Subject: Table-top robot arm with gripper

We are a small machining and assembly firm that makes laboratory robots, sold through dealers to colleges and research groups. We need a six-axis robot arm with a parallel jaw gripper, able to sort and move parts on a bench beside people. We expect to build 1,000 a year.

It must carry 1.5 kg between its fingers anywhere in its reach, which should be at least 550 mm from the shoulder axis to the face that carries the gripper. The jaws must open to 90 mm and press with at least 35 N each. Every joint should manage 150 degrees a second, and the base should turn through at least 270 degrees. We want it to return to a taught point within 0.2 mm, and users must be able to teach it by pushing it by hand.

Dealers carry it to demonstrations. With everything that holds it to the table it may weigh 6.5 kg at most. Folded, it must stay within 550 mm in length and 280 mm in height above the table. It has to fix to the edge of a 25 mm table top without drilling. Some users will put it on their own machines instead, which have four M5 threads on a 70 mm square.

It runs indoors from 24 V, 120 W at most, at -20 to 50 °C, and takes commands over CAN at 1 Mbit/s. An emergency stop must be category 1: brake first, then remove drive power. After it the arm must keep hold of the part. After a stop or a power cut the loaded arm may sink slowly, but must not drop.

We have no casting dies and will not buy any. Moulds must be plain two-part tools without slides. Assembly is by hand at the bench.

The designer's answer:

**What full reach asks of the shoulder**

The hard case is 1.5 kg held level at full stretch. I set the links first: 285 mm from shoulder to elbow, 251 mm from elbow to wrist with a 22 mm offset, and 91 mm from wrist to flange. Stretched out, that is 285 + √(251² + 22²) + 91 = 628 mm. The load sits between the fingers, 100 mm further on, so it asks 14.7 N × 0.728 m = 10.7 N m of the shoulder. I estimate another 13.8 N m for the arm's own weight, to be checked by weighing the first arm. The shoulder must therefore hold 24.5 N m for as long as the user likes.

By the same count the elbow needs 14.7 × 0.443 = 6.5 N m for the load and about 5.6 for the links: 12.1 in all. The wrist pitch needs 2.8 plus about 1, or 3.8 N m.

The 22 mm offset lifts the forearm clear of the upper arm when the two fold together. The upper arm then lies backward, the forearm comes forward above it, and the wrist rests on a rubber pad on the shoulder housing.

**Two drives, used seven times**

Boxed servos bolted to the links would be quick to design, but each adds a second housing and a second output bearing. I build the motor and reducer straight into each link's housing instead. There are two sizes: 68 mm across for base, shoulder and elbow, and 58 mm for the three wrist joints and the gripper.

In the large housing a flat outer-rotor motor with a 43 × 10 mm stator gives 0.2 N m for good. Two planetary stages at 40:1 would ask it for 24.5 / (40 × 0.85) = 0.72 N m, which is hopeless. Three stages in one ring of 108 teeth, with suns of 12, 30 and 42, give 10 × 4.6 × 3.57 = 164:1. Holding then takes 0.175 N m, and the drive is good for 0.2 × 164 × 0.85 = 27.9 N m; I rate it at 27. That is the motor's side; whether the module 0.4 teeth bear it, and the 35 N m peak, has to be confirmed with the reducer's maker. At 195 degrees a second the motor turns at 5,340 rpm. At 260 rpm a volt that is 20.5 V, inside the 24 V supply. The small drives keep two stages at 40:1 and give 0.15 × 40 × 0.85 = 5.1 N m.

The stator is bonded to an aluminium post whose rim is bonded into the housing, so the housing is the heat sink. A crossed roller bearing carries each output, 40 × 51 × 5 mm in the large size and 30 × 41 × 5 in the small. At the load's 728 mm, 0.2 mm is only 0.27 milliradian, and an encoder on the motor cannot see play in the gears. So each output has its own magnetic ring, read by a head fixed to the ring gear.

Holding brakes would stop the arm from sinking, but they would lengthen every drive. The brief allows sinking, so I leave them out of the arm's six joints. When the bridge is off, transistors on each joint's board short the windings and the motor damps the fall.

**Links that carry, covers that don't**

A link hung on one side of the shoulder would put its weight and the load's, about 44 N together, some 31 mm to one side of the plate that drives it. That is 1.4 N m of twist in 5 mm of metal. I use forks at shoulder, elbow and wrist pitch: one cheek on the drive, the other on a 6803 bearing that floats on a hollow stub behind the housing.

The upper arm is a 32 mm square tube with a 2.5 mm wall. At 24.5 N m it sees 24,500 × 16 / 42,300 = 9 MPa, so stiffness and joints matter more than strength. Square tongues fit both ends, with screws, a dowel and retaining compound.

A moulded shell that carried the load would save the tube, but its bearing seats would depend on plastic. The covers of upper arm and forearm are therefore PC-ABS halves that only close the arm. They split on the middle plane, with draft and sloping shut-offs, so each comes from a plain two-part mould. Housings, cheeks and brackets are milled from 6061; gear caps and stub caps are turned. That suits 1,000 a year without dies.

**Getting the wires past a joint**

The drive's centre is full of shaft and gears. An outside cable would catch on things, and a cable twisted on the axis needs length that the joint lacks. I use nine loose ribbons, each 0.06 mm thick, which bend only the easy way.

At the base and the forearm roll they form a rolling loop between a fixed rim and the turning hub. At the three forks they wind as a clock spring in a well in the idle cheek, whose floor lies 5 mm under the cover. At the shoulder, 200 degrees between the hard stops is 3.5 rad over about 216 mm of ribbon, a change of curvature of 0.016 per mm. The copper is 0.018 mm thick, so it strains by 0.009 × 0.016, or 0.015%. The rolling loop works its copper harder: at the base it turns back on a radius of about 4.5 mm, which gives 0.009 / 4.5 = 0.2%. Its life at that strain must be worked out and proved by cycling before release. The tool roll is the exception: there a 4 mm lead loops outside from the wrist to a plug on the gripper, and it can catch. How to keep it close to the wrist through the whole roll is still to be settled.

Power and CAN are chained from board to board, and each drive has its own round board behind the motor. The controller lies in the foot. The stop button opens two switches in series in the drive rail, one second after the joints begin to brake. An 8 V supply then keeps the grip alive.

**Jaws that open wider than the wrist**

Swinging fingers on links would tilt unless each had a parallelogram. A screw would hold its grip without power, but it needs a thread of both hands across the tool. I take one 16 mm pinion between two racks: 50 mm of travel a jaw is just under one turn. Both jaws ride on one 149.5 mm miniature rail that bridges the pinion. A grip of 40 N on each finger asks 2 × 40 × 0.008 = 0.64 N m, so the drive's current is limited, at the peak too: with one jaw above the other, a peak of 50 N would put 4.6 N m on a carriage that bears 4.7. Holding 1.5 kg still then needs a friction of 14.7 / 80 = 0.18, and the fingers have rubber pads.

**Plate, assembly and repair**

The foot has four M5 holes on the 70 mm square and stands on a 230 × 100 × 10 mm plate under two G-clamps. With the arm stretched over the table's edge, the clamps act 42 mm from the tipping edge: 24.5 / 0.042 = 583 N, or about 290 N each. The shoulder's peak of 35 N m asks 833 N, and the base's peak of 27 N m tries to turn the plate. How tight the clamps must be for both, and whether they bear it, isn't shown yet.

Each motor and each output is built aside and goes into its housing from the front; the board follows from behind. The arm is assembled from the base outward. Each spiral is wound in its open well before its cover goes on. Bonded motors and bonded ribbons make a compact joint but a poor one to repair. At the three forks the board lies behind a cap in which the harness hub is bonded, so changing it means renewing the hub and the ribbons.

**Against the brief**

- Payload: met on motor torque, if the gear teeth bear it, at the elbow, 12.1 of 18 N m, and at wrist pitch and forearm roll, at most 3.8 of 5. At the shoulder to be tested: 24.5 of 27 leaves only a tenth in hand, the gripper's brake will take part of that, and the heat must be measured.
- Reach: met, 628 mm.
- Jaw opening: met, 100 mm at the tips. Grip: met, 40 N a finger.
- Speed: the drives manage it, with 180 degrees a second at the slowest joint; whether 150 can be used beside people is to be tested. Raising the full load at full reach at 150 takes 24.5 × 2.62 / 0.85 = 75 W before motor losses, so the joints cannot all do this at once on 120 W. At the load's 728 mm, the shoulder's 195 degrees a second is 2.5 m/s, a hard blow to someone at the bench, and the arm cannot tell when anyone is near. So the controller always caps speed, and torque beyond what holds the load, and stops the arm on contact, which it sees in the motors' current. The limits must be found before release by measuring the blow; at full reach that may mean less than 150 degrees a second.
- Base turn: met, 308 degrees.
- Return within 0.2 mm: to be tested.
- Teaching by hand: to be tested. I expect about 2 N m of drag at a large joint.
- Mass: met, 5.87 kg with plate and clamps but without the gripper's brake, to be confirmed on the scales.
- Folded size: met, about 494 mm long before the brake is added, and 249 mm above the table.
- Table edge: the clamps fit a 25 mm top without drilling; their hold at peak torque is to be worked out and tested. 70 mm square: met.
- Supply: 24 V, met. Staying within 120 W depends on the controller's software sharing power between joints: to be tested. CAN at 1 Mbit/s: provided, to be tested.
- -20 to 50 °C: to be tested. I expect the shoulder winding to reach up to 98 °C while holding in 50 °C air; cold grease is the other question. The housings are the heat sinks, so they must also be shown to stay cool enough for the hands that push the arm.
- Stop category 1, and grip kept after it: provided, to be tested.
- Sinking: to be tested. I estimate 7 degrees a second at the shoulder; the wrist joints have less gearing and must be timed too; one that drops needs more damping or a brake.
- Part held in a power cut: missed, since nothing then drives the grip.
- 1,000 a year, no casting dies, two-part moulds: met, with the fingers' screw holes drilled after moulding.
- Assembly by hand: planned step by step, to be tried on the first arm.

Three weak spots remain. In a power cut the grip is no longer driven, so a part can slip. No arm may be sold until the gripper's motor has a brake that locks without power and can be freed by hand, with its grip tested. It has to hold 0.64 / 40 = 0.016 N m at the motor. Its place on a shaft whose end the encoder takes, its hand release and its length have still to be worked out, and the model doesn't have it yet. It will lengthen the gripper and push the load outward, so both that and its weight must be added to the shoulder's 24.5 N m. The hard stops have no buffer and are not meant for a blow at full speed. They must get buffers, or a sum must show that stops and gears survive it, before any arm is sold. And with one jaw above the other, the grip of 40 N and half the part's weight, 7.4 N, act on the lower fingertip, 80 mm from the rack: 3.8 N m on a carriage that bears 4.7. The 4.7 must be confirmed with the rail's supplier.

design.py (build123d, millimetres) builds the pieces and their assembly, and ends with product, the parts list, where each made piece names the folder of its shop programs. Its other words: bodies: what moves as one, the first standing still; joins: how the copies of a body hold; joints: a tree, each at 0 in the pose drawn; stops: copies that meet at the end of a range; couples: gears, screws, belts and cables; cables: drawn only; order: each copy with the way it comes from, and how far; show: about six seconds of the product at work; stands: false if it is held, hung or bolted down; mounted: what a wall, door or bench holds; yearly: how many are made in a year; spec: the ratings, loads, sizes and flows of such a product; drives: what moves each axis; tools: tool points with their payload; unit: two parts of one bought reducer or screw; tolerances: datums, sizes and fits that matter, by piece. Part 1 of 3:

FILE: design.py
import math
from bisect import bisect
from dataclasses import dataclass
from functools import cache
from itertools import accumulate

from build123d import *


# ---------------------------------------------------------------- axes and rest pose
shoulder_height, upper_length, fore_length, elbow_offset, wrist_length = 123, 285, 251, 22, 91
upper_rise, elbow_fold, wrist_droop, tool_roll = 7, 14, 30, -2
# the controller's limits, counted from the rest pose
travel = {"J1": (-154, 154), "J2": (0, 195), "J3": (-175, 0), "J4": (-100, 100),
          "J5": (-75 - wrist_droop, 75 - wrist_droop), "J6": (-120 - tool_roll, 120 - tool_roll)}
overtravel = 2.5  # from the controller's limit to the hard stop
jaw_travel = (-1, 49)

# ---------------------------------------------------------------- fits, screws and pins
lead, slip, bond = 0.3, 0.03, 0.05  # lead-in; play of a pilot and of a bonded seat, off the shaft unless that is a standard part
pitch = {2: 0.4, 2.5: 0.45, 3: 0.5, 4: 0.7, 5: 0.8, 8: 0.75, 12: 1}  # M8 and M12 are the fine threads of panel parts
clearance = {2: 2.4, 2.5: 2.9, 3: 3.4, 4: 4.5, 5: 5.5}
counterbore = {2: 4.2, 2.5: 5, 3: 6, 4: 7.5}
cap_head = {2: 3.8, 2.5: 4.5, 3: 5.5, 4: 7, 5: 8.5}  # ISO 4762
button_head = {2.5: (4.7, 1.4), 3: (5.7, 1.65), 4: (7.6, 2.2)}  # ISO 7380
sunk_head = 2.24  # ISO 10642, in thread diameters
key_size = {2: 1.5, 2.5: 2, 3: 2.5, 4: 3, 5: 4}
pin_d, pin_length, press = 3, 8, 0.01  # ISO 2338 m6, and what its hole is reamed under size


# ---------------------------------------------------------------- drives: z runs to the output, from the housing's front face
@dataclass(frozen=True)
class Size:
    name: str
    d: float  # outside of housing and gear cap
    ring_d: float  # seat of the ring gear
    rear_d: float  # seat of the rear cap
    stator_d: float
    stack_h: float
    bearing: tuple  # crossed roller: bore, outside
    module: float
    stages: tuple  # teeth of the sun and width of the planets, from the motor on
    screw: float
    screw_r: float
    out_screw: float
    out_r: float
    out_grip: float  # metal under the heads of the output screws
    pilot_d: float
    lug: tuple  # half length, half width and reach of the housing's lug
    lug_screw: tuple  # from the axis: along the lug, across it
    lug_pin: tuple  # diameter, length
    fork: float  # from the arm's middle to a cheek's inner face
    stop_h: float  # height of the hard stop on the gear cap
    well_d: float  # room of the harness spiral, in the idle cheek

    r = property(lambda s: s.d / 2)
    motor_d = property(lambda s: s.ring_d - 2)
    land = property(lambda s: s.screw + 3.5)
    pad_d = property(lambda s: s.bearing[0] + 4)
    stop_r = property(lambda s: (s.pad_d / 2 + stop_corner + 0.1, s.r - skin - 2))
    rim_r = property(lambda s: s.screw_r + counterbore[s.screw] / 2 + 0.1)  # wall of the harness loop's room
    tooth_r = property(lambda s: s.rim_r - stop_corner - lead)
    loop_z = property(lambda s: cap_h + s.stop_h + lead + loop_floor_t)
    rim_z = property(lambda s: s.loop_z + loop_room - running_gap)
    pitch_r = property(lambda s: s.module * ring_teeth / 2)
    gear_z = property(lambda s: carrier_z - web_t * (len(s.stages) - 1) - sum(width + 2 * planet_gap for _, width in s.stages))
    seat_z = property(lambda s: s.gear_z - disc_t)
    post_h = property(lambda s: stack_lift + s.stack_h + 1)
    hub_z = property(lambda s: -s.post_h - running_gap)
    motor_room = property(lambda s: stack_lift + s.stack_h + coil_h + bell_t + 2 * running_gap)
    magnet_z = property(lambda s: -s.motor_room - bulkhead_t)
    floor_z = property(lambda s: s.seat_z - s.motor_room)
    bay_z = property(lambda s: s.floor_z - bulkhead_t)
    board_z = property(lambda s: s.bay_z - board_lift)
    rear_z = property(lambda s: s.bay_z - bay_depth)
    ratio = property(lambda s: math.prod(1 + ring_teeth / teeth for teeth, _ in s.stages))


# J1 to J3, and the wrist and gripper
LARGE = Size("Large", d=68, ring_d=52, rear_d=52, stator_d=43, stack_h=10, bearing=(40, 51), module=0.4,
             stages=((12, 1.5), (30, 2), (42, 6)),
             screw=3, screw_r=29.5, out_screw=4, out_r=15, out_grip=5.5, pilot_d=16, lug=(14, 30, 36.5), lug_screw=(32, 23),
             lug_pin=(4, 10), fork=29, stop_h=3.5, well_d=40)
SMALL = Size("Small", d=58, ring_d=44, rear_d=45, stator_d=35, stack_h=8, bearing=(30, 41), module=0.35, stages=((12, 2), (36, 3.5)),
             screw=2.5, screw_r=25.5, out_screw=3, out_r=12.5, out_grip=4.5, pilot_d=12, lug=(13, 25.5, 31.5), lug_screw=(27.7, 19),
             lug_pin=(3, 8), fork=28, stop_h=2.5, well_d=32)
ring_teeth, planet_gap, web_t, planet_pin = 108, 0.25, 1.5, 5  # a web carries one stage's planets and the next sun
cap_h, lip_t, roller_w, carrier_t, running_gap = 14.5, 2, 5, 3, 0.5
out_z = cap_h - lip_t  # the output bearing's face
roller_z = out_z - roller_w
carrier_z, cap_step = roller_z - carrier_t, roller_z + lead
link_z = cap_h + running_gap  # where the driven link begins
pilot_h, out_thread, key_h, peg_d, mesh_gap, shim_t = 2.5, 7.5, 1.5, 2, 0.2, 0.15
clamp_gap = 0.15  # the carrier ends short of the output bearing, whose width may be 0.12 under size
felt_w, felt_t, felt_z, lip_gap = 1.5, 1, out_z + 0.3, 0.2  # seal of the output bearing
disc_t, bulkhead_t, board_lift, bay_depth = 2, 2, 2, 9.5
post_d, coil_h, stack_lift, air_gap, bell_t = 15, 1.5, 2, 0.3, 1.5
rotor_bearing, idle_bearing = (5, 11, 5, 6.9), (17, 26, 5, 19.9)  # 685 and 6803: bore, outside, width, inner ring
hub_d, hub_h, collar_d, magnet = 8, 3, 10, (6, 2.5)  # rotor shaft
sun_shank, sun_hex = (3, 7), 5  # the sun's shank: size and length, and how much of it is hexagonal
skin, scallop_r, sensor_hole, way_w = 1.6, 3.5, 13, 5  # housing wall between the screw lands, and cable ways
way_arc, plug_w = 10, 12.4  # half the angle of a cable slot; every way of the harness lets its plug pass
six, between, rear_angles = range(30, 360, 60), range(0, 360, 60), (30, 150, 210, 330)
lead_angle, stop_angle, stop_corner = 120, 12, 2.2  # motor leads; half the hard stop's width, and the corners beside it
rear_cap_t, end_plate_t, wrist_lid_t, spigot_h, stub_bore = 2.5, 3, 2, 1.5, 13
board_d, board_t, board_r, board_angles = 43, 1.6, 18.3, (60, 180, 296)  # drive board
board_turn, board_hole_d, encoder_plug, panel_plug = 30, 2.2, (9.5, -5.5), (0, 12.2)
bridge_y, pad_y, pad_size = -6.5, -9.6, (12, 8, 2.5)  # motor bridge; the thermal pad under it, squeezed by a fifth
head_size = (3.5, 6, 2.8)  # read head of the output encoder

# ---------------------------------------------------------------- plate, clamps and base: the base's x points backward
plate_size, plate_corner = (230, 100, 10), 6
clamp_x, clamp_y = 75, 8
table_t, spindle_length = 25, 56  # the clamps reach under the table
foot_w, foot_t, foot_corner, foot_holes = 80, 6, 5, 70  # four M5 on a 70 mm square
base_h, base_wall = 58, 2.5
box_w, box_back, box_h, box_corner = 50, 48, 36, 8  # connector box
panel_x, panel_z, panel_wall = 11, 17, 12  # sockets for the supply and the stop button
resistor_size, resistor_pitch = (40, 16, 1), 34  # braking resistor
lid_boss_r, room_corner = 4.6, 5.5
lid_t, lid_recess, lid_rim, lid_play = 2, 2.5, 1.5, 0.3  # the rim closes the bottom cover's recess at the back
lid_screw_r = 28.8
lid_screws = [(0, lid_screw_r), (0, -lid_screw_r), (-lid_screw_r, 0), (box_back - panel_wall / 2, 0)]
controller_size, controller_x, controller_holes, standoff = (50, 42), 4, (21, 17), (4.2, 6)
controller_corner, controller_hole_d = 4, 3.2
controller_plugs = {"supply": (20.6, -5), "joints": (-8, -15.8), "stop": (20, 7), "resistor": (11.8, 15.8)}

# ---------------------------------------------------------------- shoulder bracket and wrist yoke
saddle_gap, ear_h, ear_t, relief_z = 0.5, 5.5, 4, 25
loop_room, loop_floor_t, loop_step, bracket_stop = 5, 0.5, 1, 270  # room for the harness loop; where the stop lies at rest
sleeve_wall, grommet_size = 0.3, (12.5, 4)  # linings of the harness ways
bush_d, bush_bore, bush_shank, bush_slit, bush_lip, bush_draft = 16.5, 10.5, (12.9, 7), 1, 1.5, 0.5  # hub of a harness spiral
spiral_turns, ribbon_bend = 2, 1.7  # whole turns of a spiral at rest, and the radius of its fixed bends
flat_cable, ribbon_t, clip_size = (4.6, 1.3), 0.55, (9, 2.8)  # the harness, its ribbons from J1 to J6, and their clips
stub_clip, groove_clip = (12, 180), 10  # where the clips stand: on the stub cap, and beyond the well's wall
tube_clips = ((140, -3), (205, -3))
yoke_length = 58  # from the J4 housing to the J5 axis

# ---------------------------------------------------------------- links: x along the link, z along its joint axis
cheek_t, cheek_w, cheek_corner, groove_depth, bearing_lip, lip_relief = 5, 28, 5, 1.8, 1, 0.2
idle_seat_d, idle_stub_d = idle_bearing[1] - 0.01, idle_bearing[0] - 0.01  # the 6803 is tight in its cheek and slides on its stub
beam_y, block_x, fore_block_x, block_length = -8, 59, 52, 28  # fork blocks
block_screws, block_pins, block_window = (9, 8), 10, (21, 34, 4.5)
tube_w, tube_wall, tube_corner, tube_end, tongue_length, tongue_screws = 32, 2.5, 2, 246, 28, (8, 8)
tongue_w, tongue_hole, tongue_pin = tube_w - 2 * tube_wall - bond, 13, 10.5  # square, to fit the tube both ways
shank_w, shank_h, shank_bore, shank_screws, shank_hole = 26, 27.4, 22, (10, 11), (92, 12.5)  # forearm beam
button_x, button_d, button_h = 146, 13, 25
wrist_x, wrist_pad_x, wrist_pad_w, wrist_screws, wrist_flat = 64, 46, 32, (6.5, 8.5), 28.3
cover_wall, draft, drum_r, drum_top, drum_edge, fork_gap, window_d = 1.8, 1.5, 34.5, 39, 3.5, 29.1, 48
shut_off, seam = 3, 0.1  # slope of the faces on which the mould closes; half the gap between two covers
joint_cap_d, joint_cap_t = 58, 1.4
wrist_cover_r, wrist_cover_rim, wrist_cover_top, wrist_cover_tip = 28.8, 28.3, 36.6, (46, 17.7)
rest_pad, rest_angle = (20, 20, 3), 157  # the folded arm lies on it
shoulder_opening = [(-90, -90), (25, -90), (65, 90), (-90, 90)]  # where the joints turn in the covers
elbow_opening = [(-90, -90), (24, -90), (24, -20), (72, -20), (72, 90), (-90, 90)]
# x, lower and upper edge, half width, fullness of the section
upper_rows = ((6, -31, 30, 38, 6), (30, -32, 24, 38, 6), (52, -31, 16, 38, 6), (76, -30, 14, 38, 6), (102, -29, 13, 33, 5),
              (132, -28, 12, 27, 4), (172, -28, 12, 24, 4), (215, -28, 12, 25, 4), (245, -29, 14, 27, 4), (272, -31, 19, 27, 4))
fore_rows = ((6, -32, 30, 38, 6), (22, -40, 22, 38, 6), (40, -44, 8, 38, 6), (68, -44, 0, 38, 6), (90, -43, -1, 32, 4.5),
             (112, -45, 1, 27, 3), (136, -49, 5, 28, 2.3), (156, -51, 7, 29, 2), (164, -51, 7, 29, 2))

# ---------------------------------------------------------------- tool flange and gripper: z from the front face of the wrist housing and of the gripper housing
flange_z, spigot_d, neck_screw_z, flange_bores = 19, 52, 23.5, (31.5, 38)
neck_angles = (45, 135, 235, 305)  # the lower two stand closer, so that the gripper fits one way
zero_mark = (1.5, 0.4)  # a spot on top of the flange's rim shows the zero of J6
tool_r, tool_pin_angle = 22.5, 20  # four M3 and a pin hole in the flange's face, for other tools
camera_lug, camera_holes = (20, 36, 10), (12, 32)  # width, height from the axis, length; two M3
lamp_d, lamp_length, lead_socket_angle, socket_length, socket_seat = 5, 6, 180, 4, 11
lead_d, relief_w, relief_angle = 4, 6, 240  # the gripper's lead, and where it leaves the wrist
frame_tip, frame_crown, frame_z, frame_floor, frame_rim = (82, 9), (12, 33), (13, 21), 1.8, 1.8
stop_x, stop_top = 75.05, 31
frame_bores, frame_screw_seat, rack_guard = (42, 19), 18.3, (16, 3, 6)
rail_size, rail_pitch, rail_sink, rail_z = (149.5, 7, 5), 15, 2.3, 28  # IKO ML7
carriage_size, carriage_holes, carriage_thread, carriage_top, carriage_x = (23.5, 17, 6.5), (8, 12), 2.5, 36, 14.25  # IKO ML7
module, pinion_teeth, backlash, gear_z, gear_w, stub_d, stub_flat, hub_t = 0.8, 20, 0.06, 21.5, 6, 8, 3.3, 4
rack_x, rack_back, rack_screws = (-59, 16.3), 14, [(6, 11.5), (12.5, 11.5)]
holder_x, holder_w, holder_t = (3, 26.5), 60, 4
holder_leg, leg_length, holder_window, window_pitch = (8.8, 14.4), 13, (18, 11), 44
finger_length, finger_tip, finger_wall, finger_draft, finger_x = 65, 16, 2.4, 1, 3.55
finger_lean = 0.5  # the rated grip bends this out, so that the pads lie flat
finger_back = ((0, 23), (4, 23), (42, 8), (66, 5.5))  # along the finger, and its depth there
finger_root, washer = 4, (7, 0.5, 3.2)  # ISO 7089 M3
finger_screws = [(20.5, 11), (20.5, -11), (13, 0)]
pad_length, pad_tip, pad_heel, pad_t, pad_corner = 52, 15, 46, 2, 2
# IEC 61076-2 connectors: thread, top of the socket's thread; the M8 elbow plug's diameter, height of its cable, and tail
M8, M12 = (8, 9, 10, 15, 16), (12, 11)
pinion_r, pinion_mouth = module * pinion_teeth / 2, stub_d + 2 * lead


# ---------------------------------------------------------------- frames
def across(frame, angle, size):
    """A drive whose axis lies across a link, output to the left, its lug turned to that angle."""
    return frame * Rot(0, 0, angle) * Pos(0, 0, link_z - size.fork) * Rot(180, 0, 0)


def along(frame, x, y=0):
    """A drive whose axis lies along a link."""
    return frame * Plane(origin=(x, y, 0), x_dir=(0, 0, 1), z_dir=(1, 0, 0)).location


FLIP = Rot(180, 0, 0)
TABLE = Pos(0, 0, table_t + spindle_length)
BASE = TABLE * Pos(0, 0, plate_size[2])
BRACKET = BASE * Pos(0, 0, base_h)
SHOULDER = BASE * Plane(origin=(0, 0, shoulder_height), x_dir=(0, 1, 0), z_dir=(1, 0, 0)).location
UPPER = SHOULDER * Rot(0, 0, upper_rise)
ELBOW = UPPER * Pos(upper_length, 0, 0)
FORE = ELBOW * Rot(0, 0, 180 - elbow_fold)
YOKE = along(FORE, fore_length - yoke_length, -elbow_offset)
PITCH = FORE * Pos(fore_length, -elbow_offset, 0)
WRIST = PITCH * Rot(0, 0, wrist_droop)
ROLL = along(WRIST, wrist_x)
FLANGE = ROLL * Rot(0, 0, tool_roll)
neck_length = wrist_length - wrist_x - SMALL.rear_z
GRIPPER = FLANGE * Pos(0, 0, neck_length)
JAWS = [GRIPPER, GRIPPER * Rot(0, 0, 180)]
FINGER = Plane(origin=(finger_x, 0, carriage_top + holder_t), x_dir=(0, 0, 1), z_dir=(1, 0, 0)).location * Rot(0, finger_draft, 0)
PAD_FACE = Rot(0, finger_lean - finger_draft, 0)  # on the finger, which stands on its drafted root
shank_end = fore_length - yoke_length + SMALL.rear_z - end_plate_t
tube_start = block_x + block_length / 2 + 5


@dataclass(frozen=True, eq=False)
class Drive:
    joint: str
    size: Size
    at: Location  # its housing
    out: Location  # its carrier
    housing: str
    cap: str
    on: str
    moves: str


DRIVES = [Drive("J1", LARGE, BRACKET * Rot(0, 0, 90), BRACKET, "Base housing", "Base gear cap-1", "base", "shoulder"),
          Drive("J2", LARGE, across(SHOULDER, -90, LARGE), across(UPPER, 0, LARGE), "Shoulder housing", "Large gear cap-1", "shoulder", "upper arm"),
          Drive("J3", LARGE, across(ELBOW, 180, LARGE), across(FORE, 0, LARGE), "Elbow housing", "Large gear cap-2", "upper arm", "forearm"),
          Drive("J4", SMALL, YOKE * Rot(0, 0, 90), YOKE, "Forearm housing", "Forearm gear cap-1", "forearm", "wrist yoke"),
          Drive("J5", SMALL, across(PITCH, 180, SMALL), across(WRIST, 0, SMALL), "Pitch housing", "Small gear cap-1", "wrist yoke", "wrist"),
          Drive("J6", SMALL, ROLL, FLANGE, "Wrist housing", "Wrist gear cap-1", "wrist", "gripper"),
          Drive("grip", SMALL, GRIPPER, GRIPPER, "Gripper housing", "Small gear cap-2", "gripper", "pinion")]
J1, J2, J3, J4, J5, J6, GRIP = DRIVES
BIG, LITTLE = DRIVES[:3], DRIVES[3:]


@dataclass(frozen=True)
class Fork:
    """Two cheeks astride a drive: one on its output, one on the idle bearing."""
    joint: str
    size: Size
    seat: tuple  # middle of the screw pattern
    screws: tuple
    stop_at: float  # where the gear cap's stop lies in the rest pose
    cover_screws: tuple
    corner: float = cheek_corner


SHOULDER_FORK = Fork("J2", LARGE, (block_x, beam_y), block_screws, -90 - upper_rise, ((40, beam_y - 7),))
ELBOW_FORK = Fork("J3", LARGE, (fore_block_x, -elbow_offset), block_screws, elbow_fold, ((28, -elbow_offset - 3),))
WRIST_FORK = Fork("J5", SMALL, (wrist_pad_x, 0), wrist_screws, 180 - wrist_droop, ((wrist_pad_x + 3, 0), (6, -19.5), (6, 19.5)),
                  corner=7.5)
upper_cover_screws = ((125, beam_y - 5), (200, beam_y - 5))
fore_cover_screws = ((105, -elbow_offset + 10), (132, -elbow_offset - 10))


# ---------------------------------------------------------------- holes: a place lies on the face, its z points out of the metal
@dataclass(frozen=True)
class Holes:
    kind: str  # drill, flat (flat bottom), sink, ream or tap
    d: float
    places: list
    depth: float
    through: bool = False


def ring(radius, angles, z=0, down=False):
    return [Rot(0, 0, a) * Pos(radius, 0, z) * (FLIP if down else Pos()) for a in angles]


def spots(points, z, down=False):
    return [Pos(x, y, z) * (FLIP if down else Pos()) for x, y in points]


def both_faces(points, z):
    return spots(points, -z, down=True) + spots(points, z)


def radial(radius, angles, z):
    return [Rot(0, 0, a) * Pos(radius, 0, z) * Rot(0, 90, 0) for a in angles]


def corners(middle, half):
    return [(middle[0] + i * half[0], middle[1] + j * half[1]) for i in (-1, 1) for j in (-1, 1)]


def sunk(places, depth):
    return [p * Pos(0, 0, -depth) for p in places]


def tapped(m, places, depth, through=False):
    return [Holes("tap", m, places, depth, through)]


def drilled(d, places, depth):
    return [Holes("drill", d, places, depth, True)]


def reamed(places, depth, through=False, play=slip, d=pin_d):
    """A dowel is pressed into one piece, and slips into the other with play."""
    return [Holes("ream", d + play, places, depth, through)]


def counterbored(m, places, depth, seat):
    return [Holes("flat", counterbore[m], places, seat), *drilled(clearance[m], sunk(places, seat), depth - seat)]


def countersunk(m, places, depth):
    return [*drilled(clearance[m], places, depth), Holes("sink", sunk_head * m, places, sunk_head * m / 2)]


def core_depth(row):
    """A blind thread is drilled three pitches deeper."""
    return row.depth + (0 if row.through else 3 * pitch[row.d])


UP, DOWN = (Align.CENTER, Align.CENTER, Align.MIN), (Align.CENTER, Align.CENTER, Align.MAX)


def cut_holes(rows):
    for row in rows:
        with Locations(*sunk(row.places, -lead)):
            if row.kind == "sink":
                Cone(0, row.depth + lead, row.depth + lead, align=DOWN, mode=Mode.SUBTRACT)
            else:
                Cylinder(row.d / 2, row.depth + lead, align=DOWN, mode=Mode.SUBTRACT)
            if row.kind == "tap" and not row.through:
                Cylinder((row.d - pitch[row.d]) / 2, core_depth(row) + lead, align=DOWN, mode=Mode.SUBTRACT)


# ---------------------------------------------------------------- features that many pieces share
def slab(sketch, z0, z1, mode=Mode.ADD, taper=0):
    extrude(Pos(0, 0, z0) * sketch, abs(z1 - z0), dir=(0, 0, z1 - z0), taper=taper, mode=mode)


def round_(d, z0, z1, mode=Mode.ADD, at=((0, 0),)):
    with Locations(*[(x, y, min(z0, z1)) for x, y in at]):
        Cylinder(d / 2, abs(z1 - z0), align=UP, mode=mode)


def cone(d0, z0, z1, slope, at=((0, 0),), mode=Mode.ADD):
    """A drafted round: d0 across at z0, widening upward by slope degrees a side."""
    with Locations(*[(x, y, z0) for x, y in at]):
        Cone(d0 / 2, d0 / 2 + (z1 - z0) * math.tan(math.radians(slope)), z1 - z0, align=UP, mode=mode)


def seat(d, mouth, bottom):
    """A bore with a lead-in at its mouth."""
    round_(d, mouth, bottom, Mode.SUBTRACT)
    with Locations(Pos(0, 0, mouth) * (FLIP if bottom > mouth else Pos())):
        Cone(d / 2 - lead, d / 2 + lead, 2 * lead, align=DOWN, mode=Mode.SUBTRACT)


def turned(profile, mode=Mode.ADD):
    """Revolves a closed list of (radius, z)."""
    with BuildSketch(Plane.XZ) as half:
        Polygon(*profile, align=None)
    revolve(half.sketch, Axis.Z, mode=mode)


def eased(*profile):
    """A profile whose corners (radius, z, chamfer) are broken."""
    out = []
    for before, (r, z, *edge), after in zip(profile[-1:] + profile, profile, profile[1:] + profile):
        for other in (before, after) if edge else ():
            share = edge[0] / math.dist((r, z), other[:2])
            out.append((r + (other[0] - r) * share, z + (other[1] - z) * share))
        out += [] if edge else [(r, z)]
    return out


def polar(radius, angle):
    return radius * math.cos(math.radians(angle)), radius * math.sin(math.radians(angle))


def at_radius(sketch, radius):
    """The corners of a sketch that lie on a circle about its origin."""
    return [v for v in sketch.vertices() if abs(math.hypot(v.X, v.Y) - radius) < 1e-4
            and any(v in e.vertices() for e in sketch.edges().filter_by(GeomType.LINE))]


def wedge(start, end, reach=80):
    Polygon((0, 0), *[polar(reach, start + (end - start) * k / 6) for k in range(7)], align=None, mode=Mode.INTERSECT)


@cache
def scallops(s, angles):
    """The wall is pocketed between its screw lands; the pockets are the ways for the leads."""
    with BuildSketch() as one:
        Circle(s.r - skin)
        wedge(-30, 30)
        with PolarLocations(0, 2, -30, 120):
            Rectangle(2 * s.d, s.land, mode=Mode.SUBTRACT)
        fillet(at_radius(one, s.r - skin), scallop_r)
        Circle(s.motor_d / 2 - 1, mode=Mode.SUBTRACT)
    return Sketch([Rot(0, 0, a) * one.face() for a in angles])


def cable_slot(s, angle, width=way_w, inset=0):
    with BuildSketch() as slot:
        SlotArc(Edge.make_circle(s.r - skin - width / 2 - 0.4, start_angle=angle - way_arc, end_angle=angle + way_arc),
                width - 2 * inset)
    return slot.sketch


def motor_pockets(s, front=between, ways=(lead_angle,)):
    """Gear seat, motor room and bulkhead, the same in every housing."""
    seat(s.ring_d, 0, s.seat_z)
    round_(s.motor_d, 0, s.floor_z, Mode.SUBTRACT)
    slab(scallops(s, front), 0, s.floor_z, Mode.SUBTRACT)
    round_(sensor_hole, s.floor_z, s.bay_z, Mode.SUBTRACT)
    for angle in ways:
        slab(cable_slot(s, angle, 2 * scallop_r), s.floor_z, s.board_z, Mode.SUBTRACT)


def board_bay(s, pockets=between, notches=(), d=None, mouth=None):
    """The bay behind the bulkhead. Three pads, tied to the wall, carry the board; cables lie in notches (angle, width, depth)."""
    d = d or s.rear_d
    seat(d, mouth or s.rear_z, s.board_z)
    if pockets:
        slab(scallops(s, pockets), s.rear_z, s.board_z, Mode.SUBTRACT)
    board_floor(s, d)
    for angle, width, depth in notches:
        with Locations(*ring(s.r, [angle], s.rear_z)):
            Box(2 * (s.r - d / 2 + 1.5), width, depth, align=UP, mode=Mode.SUBTRACT)


def board_floor(s, d):
    with BuildSketch() as floor:
        Circle(d / 2 - 0.5)
        with Locations(*ring(board_r + 10, board_angles)):
            SlotCenterToCenter(20, 5, mode=Mode.SUBTRACT)
        fillet(at_radius(floor, d / 2 - 0.5), scallop_r if d > board_d + 4 else stop_corner)
    slab(floor.sketch, s.board_z, s.bay_z, Mode.SUBTRACT)


def housing_holes(s, rear=True):
    return [*tapped(s.screw, ring(s.screw_r, six), 8),
            *tapped(2, ring(board_r, board_angles, s.board_z, down=True), board_lift + bulkhead_t, through=True),
            *(tapped(s.screw, ring(s.screw_r, rear_angles, s.rear_z, down=True), 7) if rear else [])]


def output_holes(s, top):
    """Six screws and a dowel into the planet carrier; top is the piece's outer face."""
    return [*counterbored(s.out_screw, ring(s.out_r, six, top), top - out_z, top - out_z - s.out_grip),
            *reamed(ring(s.out_r, [180], out_z, down=True), min(top - out_z, pin_length), through=top - out_z <= pin_length)]


def free_arc(joint):
    """Half the angle that the gear cap's stop sweeps."""
    return (travel[joint][1] - travel[joint][0]) / 2 + overtravel + stop_angle


def stop_hub(s, joint, stop_at, tooth_r, step=0):
    """A hub with the tooth that meets the gear cap's stop."""
    with BuildSketch() as hub:
        Circle(tooth_r)
        wedge(stop_at + free_arc(joint), stop_at + 360 - free_arc(joint))
        Circle(s.pad_d / 2 + step)
        fillet(at_radius(hub, s.pad_d / 2 + step), stop_corner)
    return hub.sketch


# ---------------------------------------------------------------- pieces of every drive
def gear_cap_profile(s, loop=False):
    """The hard stop is turned as a ring, and all but a sector milled away. The lip holds the shim and the felt seal.
    On J1 and J4 a rim stands round the harness loop, so that the loop's fixed run lies on a wall that stands still."""
    roller_r, ring_r, pad_r, (inner, outer), top = s.bearing[1] / 2, s.ring_d / 2, s.pad_d / 2, s.stop_r, cap_h + s.stop_h
    front = [(s.r, s.rim_z, lead), (s.rim_r, s.rim_z, lead), (s.rim_r, top)] if loop else [(s.r, cap_h, 0.5), (outer, cap_h), (outer, top)]
    return eased((ring_r, 0, lead), (s.r, 0, lead), *front, (inner, top), (inner, cap_h),
                 (pad_r + lip_gap, cap_h, 0.2), (pad_r + lip_gap, felt_z + felt_t), (pad_r + felt_w, felt_z + felt_t),
                 (pad_r + felt_w, out_z + shim_t), (roller_r, out_z + shim_t), (roller_r, cap_step, lead), (ring_r, cap_step))


def gear_cap_holes(s, loop=False):
    top = cap_h + s.stop_h * loop
    return counterbored(s.screw, ring(s.screw_r, six, top), top, top - cap_h + s.screw + 0.7)


def make_gear_cap(s, loop=False):
    with BuildPart() as cap:
        turned(gear_cap_profile(s, loop))
        slab(scallops(s, between), 0, cap_step, Mode.SUBTRACT)
        with BuildSketch(mode=Mode.PRIVATE) as track:  # the driven link's tooth runs here
            Circle(s.rim_r)
            wedge(stop_angle, 360 - stop_angle)
            if loop:
                fillet(at_radius(track, s.rim_r), stop_corner)
        slab(track.sketch, cap_h, cap_h + s.stop_h, Mode.SUBTRACT)
        if loop:
            slab(cable_slot(s, 180), roller_z, cap_h, Mode.SUBTRACT)
        cut_holes(gear_cap_holes(s, loop))
    return cap.part


def stator_carrier_profile(s):
    """z from the housing's ledge. Both rotor bearings are bonded in one bore, against a lip."""
    disc_r, post_r, bore_r = (s.ring_d - slip) / 2, (post_d - bond) / 2, (rotor_bearing[1] + slip) / 2
    lip_z = 2 * rotor_bearing[2] - s.post_h
    return eased((bore_r, -s.post_h, lead), (post_r, -s.post_h, lead), (post_r, -stack_lift), (post_r + 1, -stack_lift),
                 (post_r + 1, 0), (disc_r, 0, lead), (disc_r, disc_t, lead), (bore_r - 1, disc_t), (bore_r - 1, lip_z), (bore_r, lip_z))


def peg_hole(s):
    """A peg of the ring gear keeps the stator from turning."""
    return drilled(peg_d, ring(s.ring_d / 2 - peg_d, [180], disc_t), disc_t)


def make_stator_carrier(s):
    with BuildPart() as carrier:
        turned(stator_carrier_profile(s))
        cut_holes(peg_hole(s))
    return carrier.part


journal_d, rotor_seat_d = rotor_bearing[0] + 0.006, hub_d + 0.03  # k6 in the bearings, and pressed into the rotor


def rotor_shaft_profile(s):
    journal, hub_r, pocket_r, hole_z = journal_d / 2, rotor_seat_d / 2, (magnet[0] + bond) / 2, disc_t - sun_shank[1] - 1.5
    return eased((0, s.magnet_z + magnet[1]), (pocket_r, s.magnet_z + magnet[1]), (pocket_r, s.magnet_z),
                 (collar_d / 2, s.magnet_z, lead), (collar_d / 2, s.hub_z - hub_h), (hub_r, s.hub_z - hub_h), (hub_r, s.hub_z, lead),
                 (journal + 0.7, s.hub_z), (journal + 0.7, -s.post_h), (journal, -s.post_h), (journal, disc_t, lead),
                 (sun_shank[0] / 2, disc_t, lead), (sun_shank[0] / 2, hole_z), (0, hole_z))


def make_rotor_shaft(s):
    with BuildPart() as shaft:
        turned(rotor_shaft_profile(s))
        with BuildSketch(Plane.XY.offset(disc_t)):  # the hexagon drives the sun
            RegularPolygon((sun_shank[0] + bond) / 2, 6, major_radius=False)
        extrude(amount=-sun_hex - 0.5, mode=Mode.SUBTRACT)
    return shaft.part


def rear_cap_profile(s, t, hole_r, stub=()):
    """z from the housing's rear face, outward. A spigot ring centres the cap."""
    spigot_r = (s.rear_d - slip) / 2
    return eased((hole_r, 0, 1) if hole_r else (0, 0), (spigot_r - 1.5, 0), (spigot_r - 1.5, -spigot_h),
                 (spigot_r, -spigot_h, lead),
                 (spigot_r, 0), (s.r, 0, lead), (s.r, t, 0.5), *(stub or [(hole_r, t)]))


def spiral_z(s):
    """From the arm's middle to the floor of the harness spiral. Its ceiling is the joint cap, or the wrist cover."""
    return (drum_top if s is LARGE else wrist_cover_top - cover_wall) - loop_room


def idle_z(s):
    """From the arm's middle to the idle bearing's inner side."""
    return spiral_z(s) - bearing_lip - idle_bearing[2]


def stub_end(s):
    return idle_z(s) + idle_bearing[2] + s.fork - link_z + s.rear_z


def stub_cap_profile(s):
    """The output bearing locates the fork; the idle bearing floats on the stub, just clear of a shoulder that keeps it in its cheek."""
    r, z = idle_stub_d / 2 + 1, stub_end(s) - idle_bearing[2] - running_gap
    collar = [(r, rear_cap_t), (r, z)] if z > rear_cap_t else []
    return rear_cap_profile(s, rear_cap_t, stub_bore / 2,
                            [*collar, (idle_stub_d / 2, z), (idle_stub_d / 2, stub_end(s), lead), (stub_bore / 2, stub_end(s), 0.5)])


def rear_cap_holes(s, t):
    places = ring(s.screw_r, rear_angles, t)
    return countersunk(s.screw, places, t) if s is LARGE else drilled(clearance[s.screw], places, t)


def make_stub_cap(s):
    with BuildPart() as cap:
        turned(stub_cap_profile(s))
        cut_holes(rear_cap_holes(s, rear_cap_t))
    return cap.part


def slit_ring(d, slit):
    Circle(d / 2)
    Circle(bush_bore / 2, mode=Mode.SUBTRACT)
    Rectangle(d, slit, align=(Align.MIN, Align.CENTER), mode=Mode.SUBTRACT)


def make_cable_bush():
    """Bonded in the stub with epoxy, z from the stub's end. The head is the hub of the harness spiral: the ribbons are bonded
    in its slit, and leave over a round lip."""
    shank_r, length = bush_shank[0] / 2, bush_shank[1]
    with BuildPart() as bush:
        with BuildSketch(Plane(FLIP)):
            slit_ring(2 * shank_r, 2 * bush_slit)
        extrude(amount=length, taper=bush_draft)
        turned([(shank_r - 2 * lead, -length), (shank_r, -length), (shank_r, 2 * lead - length)], Mode.SUBTRACT)  # lead-in
        with BuildSketch() as head:
            slit_ring(bush_d, bush_slit)
            wedge(0, 180)
            fillet(head.vertices().sort_by(Axis.X)[-1], bush_lip)
            mirror(about=Plane.XZ)
        extrude(amount=bearing_lip + loop_room - running_gap, taper=bush_draft)
        fillet([e for e in bush.edges().filter_by(Plane.XY) if abs((e @ 0.5).length - shank_r) < 1e-3], lead)
    return bush.part


end_plate_profile = rear_cap_profile(SMALL, end_plate_t, shank_bore / 2 - 2, [
    ((shank_bore - slip) / 2, end_plate_t), ((shank_bore - slip) / 2, end_plate_t + 2, lead),
                                                                              (shank_bore / 2 - 2, end_plate_t + 2, 0.5)])
end_plate_holes = rear_cap_holes(SMALL, end_plate_t) + countersunk(3, spots(corners((0, 0), shank_screws[::-1]), 0, down=True),
                                                                   end_plate_t)


def make_end_plate():
    with BuildPart() as plate:
        turned(end_plate_profile)
        cut_holes(end_plate_holes)
    return plate.part


def make_wrist_lid():
    with BuildPart() as lid:
        slab(wrist_outline(), 0, wrist_lid_t)
        cut_holes(rear_cap_holes(SMALL, wrist_lid_t))
    return lid.part


board_points = [polar(board_r, board_turn - a) for a in board_angles]


def make_drive_board():
    with BuildPart() as board:
        round_(board_d, 0, board_t)
        round_(board_hole_d, 0, board_t, Mode.SUBTRACT, at=board_points)
    return board.part


# ---------------------------------------------------------------- plate and base
foot_points = corners((0, 0), (foot_holes / 2, foot_holes / 2))
plate_holes = tapped(5, spots(foot_points, plate_size[2]), plate_size[2], through=True)


def make_mounting_plate():
    with BuildPart() as plate:
        with BuildSketch():
            RectangleRounded(*plate_size[:2], plate_corner)
        extrude(amount=plate_size[2])
        cut_holes(plate_holes)
    return plate.part


def base_outline(inset=0, back=None):
    """The column and the connector box behind it."""
    length = box_back - (back or inset)
    with BuildSketch() as outline:
        Circle(LARGE.r - inset)
        with Locations((length / 2, 0)):
            RectangleRounded(length, box_w - 2 * inset, box_corner - inset)
        fillet(at_radius(outline, LARGE.r - inset), 10 + inset)
    return outline.sketch


panel_places = [Pos(box_back, y, panel_z - base_h) * Rot(0, 90, 0) for y in (panel_x, -panel_x)]
base_holes = [*housing_holes(LARGE, rear=False), *drilled(clearance[5], spots(foot_points, -base_h, down=True), foot_t),
              *tapped(2.5, spots(lid_screws, lid_recess - base_h, down=True), 6),
              *tapped(12, panel_places, panel_wall, through=True)]


def make_base_housing():
    wall = base_outline(base_wall, panel_wall)
    with BuildPart() as base:
        with BuildSketch(Plane.XY.offset(-base_h)):
            RectangleRounded(foot_w, foot_w, foot_corner)
            with Locations((box_back - foot_w / 2, 0)):
                RectangleRounded(foot_w, foot_w, foot_corner)
        extrude(amount=foot_t)
        slab(base_outline(), foot_t - base_h, box_h - base_h)
        round_(LARGE.d, box_h - base_h, 0)
        with BuildSketch(mode=Mode.PRIVATE) as room:  # for the controller
            add(wall)
            with Locations(*lid_screws):
                Circle(lid_boss_r, mode=Mode.SUBTRACT)
            fillet([v for v in room.vertices() if wall.wire().distance_to(v) < 1e-4
                    and min(math.dist((v.X, v.Y), p) for p in lid_screws) < lid_boss_r + lead], room_corner)
        slab(room.sketch, -base_h, LARGE.board_z, Mode.SUBTRACT)
        slab(base_outline(back=lid_rim), -base_h, lid_recess - base_h, Mode.SUBTRACT)
        board_floor(LARGE, board_d + 5)
        motor_pockets(LARGE, ways=(0, lead_angle))
        cut_holes(base_holes)
    return base.part


standoff_points = corners((controller_x, 0), controller_holes)
resistor_points = [(controller_x + side * resistor_pitch / 2, 0) for side in (-1, 1)]
lid_holes = [*countersunk(2.5, spots(lid_screws, 0, down=True), lid_t), *drilled(standoff[0], spots(standoff_points, lid_t), lid_t),
             *tapped(2, spots(resistor_points, lid_t), lid_t, through=True)]


def make_bottom_cover():
    with BuildPart() as cover:
        slab(base_outline(lid_play, lid_rim + lid_play), 0, lid_t)
        cut_holes(lid_holes)
    return cover.part


def make_controller_board():
    with BuildPart() as board:
        with BuildSketch():
            RectangleRounded(*controller_size, controller_corner)
            with Locations(*corners((0, 0), controller_holes)):
                Circle(controller_hole_d / 2, mode=Mode.SUBTRACT)
        extrude(amount=board_t)
    return board.part


# ---------------------------------------------------------------- brackets and housings
def ear_places(s, length, side):
    """Two screws draw the lug against the left ear, two dowels pin it to the right one; length is the height of the next axis."""
    return [Pos(side * (s.lug[0] + ear_t), y, length - s.lug_screw[0]) * Rot(0, side * 90, 0)
            for y in (-s.lug_screw[1], s.lug_screw[1])]


def bracket_top(s, length):
    return length - s.lug_screw[0] + ear_h


def harness_hole(s, z):
    return Pos(s.lug[0] + 0.9 + grommet_size[0] / 2, 0, z)


def bracket_holes(s, length):
    top, sink, left, right = bracket_top(s, length), s.r - s.lug[0] - ear_t, ear_places(s, length, -1), ear_places(s, length, 1)
    return [*output_holes(s, top), Holes("flat", counterbore[s.out_screw], sunk(left + right, -sink), sink),
            *drilled(clearance[s.out_screw], left, ear_t), *reamed(right, ear_t, through=True, play=-press, d=s.lug_pin[0]),
            Holes("flat", grommet_size[0], [harness_hole(s, top)], top - s.loop_z - 1)]


def make_bracket(s, joint, length, saddle):
    """Turns on one drive and cradles the next, square to it."""
    top = bracket_top(s, length)
    with BuildPart() as bracket:
        round_(s.d, s.loop_z + loop_room, top)
        slab(stop_hub(s, joint, bracket_stop, s.tooth_r, loop_step), s.loop_z, s.loop_z + loop_room)
        slab(stop_hub(s, joint, bracket_stop, s.tooth_r), link_z, s.loop_z)
        round_(s.pad_d, out_z, link_z)
        with Locations((0, 0, length - s.lug[2])):
            Box(2 * s.lug[0] + bond, s.d + 2, s.d, align=UP, mode=Mode.SUBTRACT)
        if saddle:
            with Locations((0, 0, length)):
                Cylinder(s.r + saddle_gap, s.d + 2, rotation=(0, 90, 0), mode=Mode.SUBTRACT)
        if s is LARGE:  # the upper arm's fork swings past here
            with Locations(*[(side * (s.fork - 1 + 5), 0, relief_z) for side in (-1, 1)]):
                Box(10, s.d, s.d, align=UP, mode=Mode.SUBTRACT)
        seat(s.pilot_d, out_z, top)
        cut_holes(bracket_holes(s, length))
    return bracket.part


def make_shoulder_bracket(saddle=True):
    return make_bracket(LARGE, "J1", shoulder_height - base_h, saddle)


def make_wrist_yoke(saddle=True):
    return make_bracket(SMALL, "J4", yoke_length, saddle)


def make_loop_floor(s, joint):
    """It keeps the harness loop off the hard stop."""
    with BuildPart() as floor:
        with BuildSketch():
            Circle(s.tooth_r)
            Circle(s.pad_d / 2 + 0.15, mode=Mode.SUBTRACT)
            wedge(bracket_stop - free_arc(joint) + 8, bracket_stop + free_arc(joint) - 8)
        extrude(amount=loop_floor_t)
    return floor.part


def lug_housing_holes(s):
    """A punch reaches each dowel through the thread opposite."""
    points, pin_depth = [(s.lug_screw[0], y) for y in (-s.lug_screw[1], s.lug_screw[1])], s.lug_pin[1] - ear_t + 1
    threads, = tapped(s.out_screw, spots(points, 0), 2 * s.out_screw + 1.5)
    pins = spots(points, -2 * s.lug[0], down=True)
    return [*housing_holes(s), threads, *reamed(pins, pin_depth, d=s.lug_pin[0]),
            *drilled(s.out_screw - pitch[s.out_screw], sunk(pins, pin_depth), 2 * s.lug[0] - pin_depth - core_depth(threads))]


def make_lug_housing(s):
    half, wide, reach = s.lug
    touch = polar(s.r, math.degrees(math.atan2(wide, reach) + math.acos(s.r / math.hypot(wide, reach))))
    with BuildPart() as housing:
        with BuildSketch() as outline:
            with BuildLine():
                Polyline(touch, (reach, wide), (reach, -wide), (touch[0], -touch[1]))
                ThreePointArc(touch, (-s.r, 0), (touch[0], -touch[1]))
            make_face()
            fillet(outline.vertices().group_by(Axis.X)[-1], 1)
        extrude(amount=2 * half, dir=(0, 0, -1))
        round_(s.d, -2 * half, s.rear_z)
        board_bay(s, notches=[(0, way_w, way_w)])
        motor_pockets(s)
        cut_holes(lug_housing_holes(s))
    return housing.part


def make_shoulder_housing():
    return make_lug_housing(LARGE)


def make_pitch_housing():
    return make_lug_housing(SMALL)


elbow_tongue_x = upper_length - tube_end + tongue_length / 2
elbow_points = corners((elbow_tongue_x, beam_y), tongue_screws)
tongue_z = link_z - LARGE.fork + tube_w / 2 - tube_wall
elbow_holes = [*housing_holes(LARGE),
               *tapped(4, spots(elbow_points, tongue_z) + spots(elbow_points, tongue_z - tongue_w, down=True), 7.5),
               *drilled(tongue_hole, spots([(elbow_tongue_x, beam_y)], tongue_z), tongue_w),
               *reamed(spots([(elbow_tongue_x + tongue_pin, beam_y)], tongue_z), pin_length - 1, play=-press)]


def make_elbow_housing():
    reach = elbow_tongue_x + tongue_length / 2
    with BuildPart() as housing:
        with BuildSketch(mode=Mode.PRIVATE) as outline:  # the tongue plugs into the upper arm's tube
            Circle(LARGE.r)
            with Locations((reach / 2, beam_y)):
                Rectangle(reach, tongue_w)
            fillet(at_radius(outline, LARGE.r), 6.5)
            chamfer(outline.vertices().group_by(Axis.X)[-1], 1)
        slab(outline.sketch, tongue_z, tongue_z - tongue_w)
        round_(LARGE.d, 0, LARGE.rear_z)
        board_bay(LARGE, notches=[(0, way_w, way_w)])
        motor_pockets(LARGE)
        cut_holes(elbow_holes)
    return housing.part


def make_forearm_housing():
    with BuildPart() as housing:
        round_(SMALL.d, 0, SMALL.rear_z)
        board_bay(SMALL)
        motor_pockets(SMALL, ways=(0, lead_angle))
        cut_holes(housing_holes(SMALL))
    return housing.part


def wrist_outline():
    """Round, with a pad for each cheek, and two flats; the upper one seats the lamp."""
    with BuildSketch() as outline:
        Circle(SMALL.r)
        Rectangle(2 * SMALL.fork, 2 * wrist_flat, mode=Mode.INTERSECT)
        RectangleRounded(2 * SMALL.fork, wrist_pad_w, 1)
        fillet([v for v in at_radius(outline, SMALL.r) if abs(abs(v.Y) - wrist_pad_w / 2) < 1e-4], 4.5)
    return outline.sketch


def fork_points(fork):
    return corners(fork.seat, fork.screws), [(fork.seat[0], fork.seat[1] + y) for y in (-block_pins, block_pins)]


def fork_holes(fork, frame=Pos(), through=False):
    """What the two cheeks are screwed and pinned to."""
    screws, pins = ([frame * p for p in both_faces(points, fork.size.fork)] for points in fork_points(fork))
    return tapped(fork.size.out_screw, screws, 9.5 if through else 8.5, through) + reamed(pins, pin_length / 2 + 1, play=-press)


fitting_z = SMALL.rear_z + 5.5
lamp_place, = radial(wrist_flat, [90], fitting_z)
relief_place, = radial(SMALL.r, [relief_angle], SMALL.rear_z + relief_w / 2)
wrist_holes = [*housing_holes(SMALL), *fork_holes(WRIST_FORK, along(Pos(), wrist_x).inverse(), through=True),
               *tapped(lamp_d, [lamp_place], 7, through=True)]


def make_wrist_housing(holes=wrist_holes):
    with BuildPart() as housing:
        slab(wrist_outline(), 0, SMALL.rear_z)
        board_bay(SMALL, pockets=(lead_angle, relief_angle), notches=[(0, plug_w, relief_w), (relief_angle, relief_w, relief_w)])
        motor_pockets(SMALL, front=(60, 120, 240, 300))
        cut_holes(holes)
    return housing.part

# ---------------------------------------------------------------- forks and beams
def cheek_outline(fork, stops):
    s, (x, y) = fork.size, fork.seat
    hub_r, end = s.pad_d / 2, x + fork.screws[0] + 5.5
    with BuildSketch() as sweep:  # the gear cap's stop runs here
        Circle(s.r + 3)
        Circle(hub_r, mode=Mode.SUBTRACT)
        middle = fork.stop_at - sum(travel[fork.joint]) / 2
        wedge(middle - free_arc(fork.joint), middle + free_arc(fork.joint))
    with BuildSketch() as outline:
        root = x - fork.screws[0] - 7
        Polygon((0, -cheek_w / 2 - 5), (root, y - cheek_w / 2), (end, y - cheek_w / 2), (end, y + cheek_w / 2),
                (root, y + cheek_w / 2),
                (0, cheek_w / 2 + 5 + 1.2 * y), align=None)
        fillet(outline.vertices().group_by(Axis.X)[-1], fork.corner)
        fillet([v for v in outline.vertices() if abs(v.X - root) < 1e-4], cheek_corner)
        rim_r = s.stop_r[1] if stops else s.screw_r - 2
        Circle(rim_r)
        fillet(at_radius(outline, rim_r), stop_corner if stops else cheek_corner)
        if stops:
            add(sweep.sketch, mode=Mode.SUBTRACT)
            fillet(at_radius(outline, hub_r), stop_corner)
    return outline.sketch


def cheek_holes(fork, driven):
    """z from the cheek's inner face, outward; the driven cheek is the mirror image in y."""
    flip = lambda points: [(x, -y if driven else y) for x, y in points]
    screws, pins = fork_points(fork)
    rows = [*countersunk(fork.size.out_screw, spots(flip(screws), cheek_t), cheek_t),
            *reamed(spots(flip(pins), 0, down=True), cheek_t, through=True),
            *tapped(2.5, spots(flip(fork.cover_screws), cheek_t), cheek_t, through=True)]
    return rows + [Holes(h.kind, h.d, [Pos(0, 0, -link_z) * p for p in h.places], h.depth, h.through)
                   for h in output_holes(fork.size, link_z + cheek_t) if driven]


def make_driven_cheek(fork):
    with BuildPart() as cheek:
        slab(FLIP * cheek_outline(fork, stops=True), 0, cheek_t)
        round_(fork.size.pad_d, out_z - link_z, 0)
        seat(fork.size.pilot_d, out_z - link_z, cheek_t)
        cut_holes(cheek_holes(fork, driven=True))
    return cheek.part


def groove_knee(fork):
    return fork.seat[0] - fork.screws[0] - 4, fork.seat[1]


def groove_angle(fork):
    """The harness leaves its spiral by a radial groove in the idle cheek."""
    return math.degrees(math.atan2(*groove_knee(fork)[::-1]))


def cheek_clip(fork):
    """On the groove's floor, x along the groove."""
    return ring(fork.size.well_d / 2 + groove_clip, [groove_angle(fork)], spiral_z(fork.size) - groove_depth)[0]


wrist_boss_end = wrist_x + SMALL.rear_z - wrist_lid_t - running_gap


def make_idle_cheek(fork):
    """The harness spiral lies in a well over the bearing: inside a raised rim at shoulder and elbow, sunk at the wrist.
    There a boss on the inner face carries bearing and clip, and beyond it the groove is open, for the plug."""
    s, (x, y) = fork.size, fork.seat
    floor, well_r = spiral_z(s) - s.fork, s.well_d / 2
    inner, lip, top = floor - cheek_t, floor - bearing_lip, floor + loop_room - running_gap
    start = polar(well_r + 0.5, groove_angle(fork))
    with BuildPart() as cheek:
        slab(cheek_outline(fork, stops=False), 0, cheek_t)
        if fork is WRIST_FORK:
            with BuildSketch():
                SlotCenterPoint(((wrist_boss_end - well_r) / 2, 0), (0, 0), s.well_d)
            extrude(amount=inner)
        else:
            round_(s.well_d + 2 * skin, cheek_t, top)
        round_(s.well_d, floor, top, Mode.SUBTRACT)
        seat(idle_seat_d, inner, lip)
        round_(idle_bearing[1] - 2.5, lip, lip + lip_relief, Mode.SUBTRACT)  # only the outer ring bears on the floor
        round_(bush_d + 2 * running_gap, lip, floor, Mode.SUBTRACT)
        with BuildSketch(mode=Mode.PRIVATE) as groove:
            with BuildLine(mode=Mode.PRIVATE) as path:
                if fork is WRIST_FORK:
                    Line(start, (wrist_boss_end + plug_w - way_w / 2, 0))
                else:
                    FilletPolyline(start, groove_knee(fork), (x + block_length, y), radius=6)
            SlotArc(path.wire(), way_w)
            with Locations(tuple(cheek_clip(fork).position)[:2]):
                Circle(clip_size[0] / 2 + lead)
        slab(groove.sketch, floor - groove_depth, top, Mode.SUBTRACT)
        cut_holes(cheek_holes(fork, driven=False))
    return cheek.part


def fork_block(fork, width, height, end):
    """A cross block between the cheeks, with a shank that runs on to end."""
    x, y = fork.seat
    with BuildSketch(Plane.XZ.offset(-y)) as plan:
        with Locations((x, 0)):
            RectangleRounded(block_length, 2 * fork.size.fork, 1)
        with Locations(((x + end) / 2, 0)):
            Rectangle(end - x, width)
        fillet([v for v in plan.vertices() if abs(v.X - x - block_length / 2) < 1e-4 and abs(abs(v.Y) - width / 2) < 1e-4],
               block_window[2])
        chamfer(plan.vertices().group_by(Axis.X)[-1], 0.5)
        with Locations((x, 0)):
            RectangleRounded(*block_window, mode=Mode.SUBTRACT)
    extrude(plan.sketch, height / 2, both=True)


block_tongue_x = tube_start + tongue_length / 2
block_points = corners((block_tongue_x, beam_y), tongue_screws)
block_holes = [*fork_holes(SHOULDER_FORK), *tapped(4, both_faces(block_points, tongue_w / 2), 7.5),
               *drilled(tongue_hole, spots([(block_tongue_x, beam_y)], tongue_w / 2), tongue_w),
               *reamed(spots([(block_tongue_x + tongue_pin, beam_y)], -tongue_w / 2, down=True), pin_length - 1, play=-press)]


def make_fork_block():
    with BuildPart() as block:
        fork_block(SHOULDER_FORK, tongue_w, tongue_w, tube_start + tongue_length)
        cut_holes(block_holes)
    return block.part


tube_screw_places = both_faces(block_points, tube_w / 2) + both_faces([(upper_length - x, y) for x, y in elbow_points], tube_w / 2)
# a dowel in each tongue sets the link's length
tube_pin_places = spots([(block_tongue_x + tongue_pin, beam_y), (upper_length - elbow_tongue_x - tongue_pin, beam_y)],
                        -tube_w / 2, down=True)
tube_holes = [*drilled(clearance[4], tube_screw_places, tube_wall), *reamed(tube_pin_places, tube_wall, through=True),
              *tapped(2.5, both_faces(upper_cover_screws, tube_w / 2), tube_wall, through=True)]


def make_upper_arm_tube():
    with BuildPart() as tube:
        with BuildSketch(Plane.YZ.offset(tube_start)):
            with Locations((beam_y, 0)):
                RectangleRounded(tube_w, tube_w, tube_corner)
                Rectangle(tube_w - 2 * tube_wall, tube_w - 2 * tube_wall, mode=Mode.SUBTRACT)
        extrude(amount=tube_end - tube_start)
        cut_holes(tube_holes)
    return tube.part


SHANK = along(Pos(), shank_end, -elbow_offset)
button_place = Pos(button_x, -elbow_offset - shank_h / 2, 0) * Rot(90, 0, 0)
beam_holes = [*fork_holes(ELBOW_FORK), *drilled(shank_bore, [SHANK], shank_end - fore_block_x - block_window[0] / 2 + 0.5),
              *tapped(3, [SHANK * p for p in spots(corners((0, 0), shank_screws), 0)], 8),
              *tapped(8, [button_place], 4, through=True),
              *drilled(shank_hole[1], spots([(shank_hole[0], -elbow_offset)], shank_w / 2), 5),
              *tapped(2.5, both_faces(fore_cover_screws, shank_w / 2), 5)]


def make_forearm_beam():
    with BuildPart() as beam:
        fork_block(ELBOW_FORK, shank_w, shank_h, shank_end)
        cut_holes(beam_holes)
    return beam.part


# ---------------------------------------------------------------- moulded covers, pulled along z
def half_section(x, y0, y1, high, n, low):
    """An arch across x on a flat bottom at low; n = 2 is an ellipse, 6 nearly square. It leans in by the draft."""
    y, half, lean = (y0 + y1) / 2, (y1 - y0) / 2, math.tan(math.radians(draft)) * (high - low)
    turns = [k * math.pi / 400 for k in range(401)]
    rise = [math.sin(t) ** (2 / n) if 0 < k < 400 else 0 for k, t in enumerate(turns)]
    fine = [Vector(x, y + (half - lean * r) * math.copysign(abs(math.cos(t)) ** (2 / n), math.cos(t)), low + (high - low) * r)
            for t, r in zip(turns, rise)]
    run = [0, *accumulate((b - a).length for a, b in zip(fine, fine[1:]))]
    marks = [(bisect(run, s := run[-1] * k / 16) - 1, s) for k in range(1, 16)]
    points = [fine[0], *(fine[i] + (fine[i + 1] - fine[i]) * ((s - run[i]) / (run[i + 1] - run[i])) for i, s in marks), fine[-1]]
    ways = [Vector(0, -lean, way * (high - low)).normalized() * (run[-1] / 16) for way in (1, -1)]
    return Wire([Edge.make_spline(points, ways, parameters=list(range(17)), scale=False), Edge.make_line(fine[-1], fine[0])])


def even(rows, count=20):
    """Rows at even steps, on curves through the given ones that never overshoot."""
    steps = [b[0] - a[0] for a, b in zip(rows, rows[1:])]
    rates = [[(v - u) / h for u, v in zip(a, b)] for a, b, h in zip(rows, rows[1:], steps)]
    slopes = [rates[0], *([2 * p * q / (p + q) if p * q > 0 else 0 for p, q in zip(a, b)] for a, b in zip(rates, rates[1:])),
              rates[-1]]
    out = []
    for i in range(count):
        s, k = i * sum(steps) / (count - 1), 0
        while k < len(steps) - 1 and s > steps[k]:
            s, k = s - steps[k], k + 1
        t, h = s / steps[k], steps[k]
        out.append([(1 + 2 * t) * (1 - t) ** 2 * a + t * (1 - t) ** 2 * h * p + t * t * (3 - 2 * t) * b + t * t * (t - 1) * h * q
                    for a, b, p, q in zip(rows[k], rows[k + 1], slopes[k], slopes[k + 1])])
    return out


def cover_body(rows, wall=0):
    """Half a link with the drum over its joint; with a wall, the room inside it."""
    rows, low = even(rows), -1 if wall else seam
    near = [(rows[max(k - 1, 0)], rows[min(k + 1, len(rows) - 1)]) for k in range(len(rows))]
    inset = [[wall * math.hypot(1, (b[i] - a[i]) / (b[0] - a[0])) for i in (1, 2, 3)] for a, b in near]
    with BuildPart() as body:
        cone(2 * (drum_r - wall + (fork_gap - low) * math.tan(math.radians(draft))), low, drum_top - wall, -draft)
        fillet(body.edges().sort_by(Axis.Z)[-1], drum_edge - wall)
        add(Solid.make_loft([half_section(x, y0 + a, y1 - b, high - c, n, low)
                             for (x, y0, y1, high, n), (a, b, c) in zip(rows, inset)]))
    return body.part


def screw_wells(screws, top):
    """For each (x, y, z of its seat): the boss inside a cover, and the well and hole through it."""
    with BuildPart() as bosses:
        for x, y, z in screws:
            cone(counterbore[2.5] + 3.2, z, top, 1, at=[(x, y)])
    with BuildPart() as wells:
        for x, y, z in screws:
            cone(counterbore[2.5] + 0.4, z + cover_wall, top + 1, 1, at=[(x, y)])
            cone(clearance[2.5] + 0.2, z, z + cover_wall, 1, at=[(x, y)])
    return bosses.part, wells.part


def cover_forms(rows, screws, gaps):
    """Outside, room, what is sunk from outside, and what is left open from the parting."""
    bosses, wells = screw_wells(screws, drum_top)
    with BuildPart() as sunken:
        add(wells)
        cone(window_d, drum_top - cover_wall, drum_top + 1, draft)
    return cover_body(rows), cover_body(rows, cover_wall) - bosses, sunken.part, gaps


def on_cheek(fork):
    return [(x, y, fork.size.fork + cheek_t) for x, y in fork.cover_screws]


upper_cover_seats = on_cheek(SHOULDER_FORK) + [(x, y, tube_w / 2) for x, y in upper_cover_screws]
fore_cover_seats = on_cheek(ELBOW_FORK) + [(x, y, shank_w / 2) for x, y in fore_cover_screws]


def gap(points, top):
    with BuildSketch() as outline:
        Polygon(*points, align=None)
    slab(outline.sketch, -2, top, taper=shut_off)


@cache
def upper_cover_forms():
    with BuildPart() as gaps:
        gap(shoulder_opening, fork_gap)
        cone(LARGE.d + 4.5, -2, drum_top, -shut_off, at=[(upper_length, 0)])
        gap([(upper_length - 23, -45), (upper_length, -45), (upper_length, -20), (upper_length - 23, -20)], drum_top)
    return cover_forms(upper_rows, upper_cover_seats, gaps.part)


@cache
def fore_cover_forms():
    with BuildPart() as gaps:
        gap(elbow_opening, fork_gap)
        gap([(shank_end - 2, -60), (shank_end + 15, -60), (shank_end + 15, 16), (shank_end - 2, 16)], drum_top)
        with Locations(button_place * Pos(0, -0.5, 5)):
            Cylinder(button_d / 2 + 1, button_h, align=UP)
    return cover_forms(fore_rows, fore_cover_seats, gaps.part)


def make_cover(forms, left=False):
    outside, room, sunken, gaps = forms
    with BuildPart() as cover:
        add(outside)
        for tool in (room, sunken, gaps):
            if tool:
                add(tool, mode=Mode.SUBTRACT)
        if left:
            mirror(about=Plane.XY, mode=Mode.REPLACE)
    return cover.part


def wrist_cover_body(wall=0):
    (reach, tip_r), low = wrist_cover_tip, wrist_cover_rim - bool(wall)
    angle = math.degrees(math.acos((wrist_cover_r - tip_r) / reach))
    (x0, y0), (x1, y1) = polar(wrist_cover_r - wall, angle), polar(tip_r - wall, angle)
    with BuildPart() as body:
        with BuildSketch(Plane.XY.offset(low)):
            with BuildLine():
                ThreePointArc((x0, y0), (wall - wrist_cover_r, 0), (x0, -y0))
                Line((x0, -y0), (reach + x1, -y1))
                ThreePointArc((reach + x1, -y1), (reach + tip_r - wall, 0), (reach + x1, y1))
                Line((reach + x1, y1), (x0, y0))
            make_face()
        extrude(amount=wrist_cover_top - wall - low, taper=draft)
        fillet(body.edges().group_by(Axis.Z)[-1], drum_edge - wall)
    return body.part


@cache
def wrist_cover_forms():
    bosses, wells = screw_wells(on_cheek(WRIST_FORK), wrist_cover_top)
    return wrist_cover_body(), wrist_cover_body(cover_wall) - bosses, wells, None
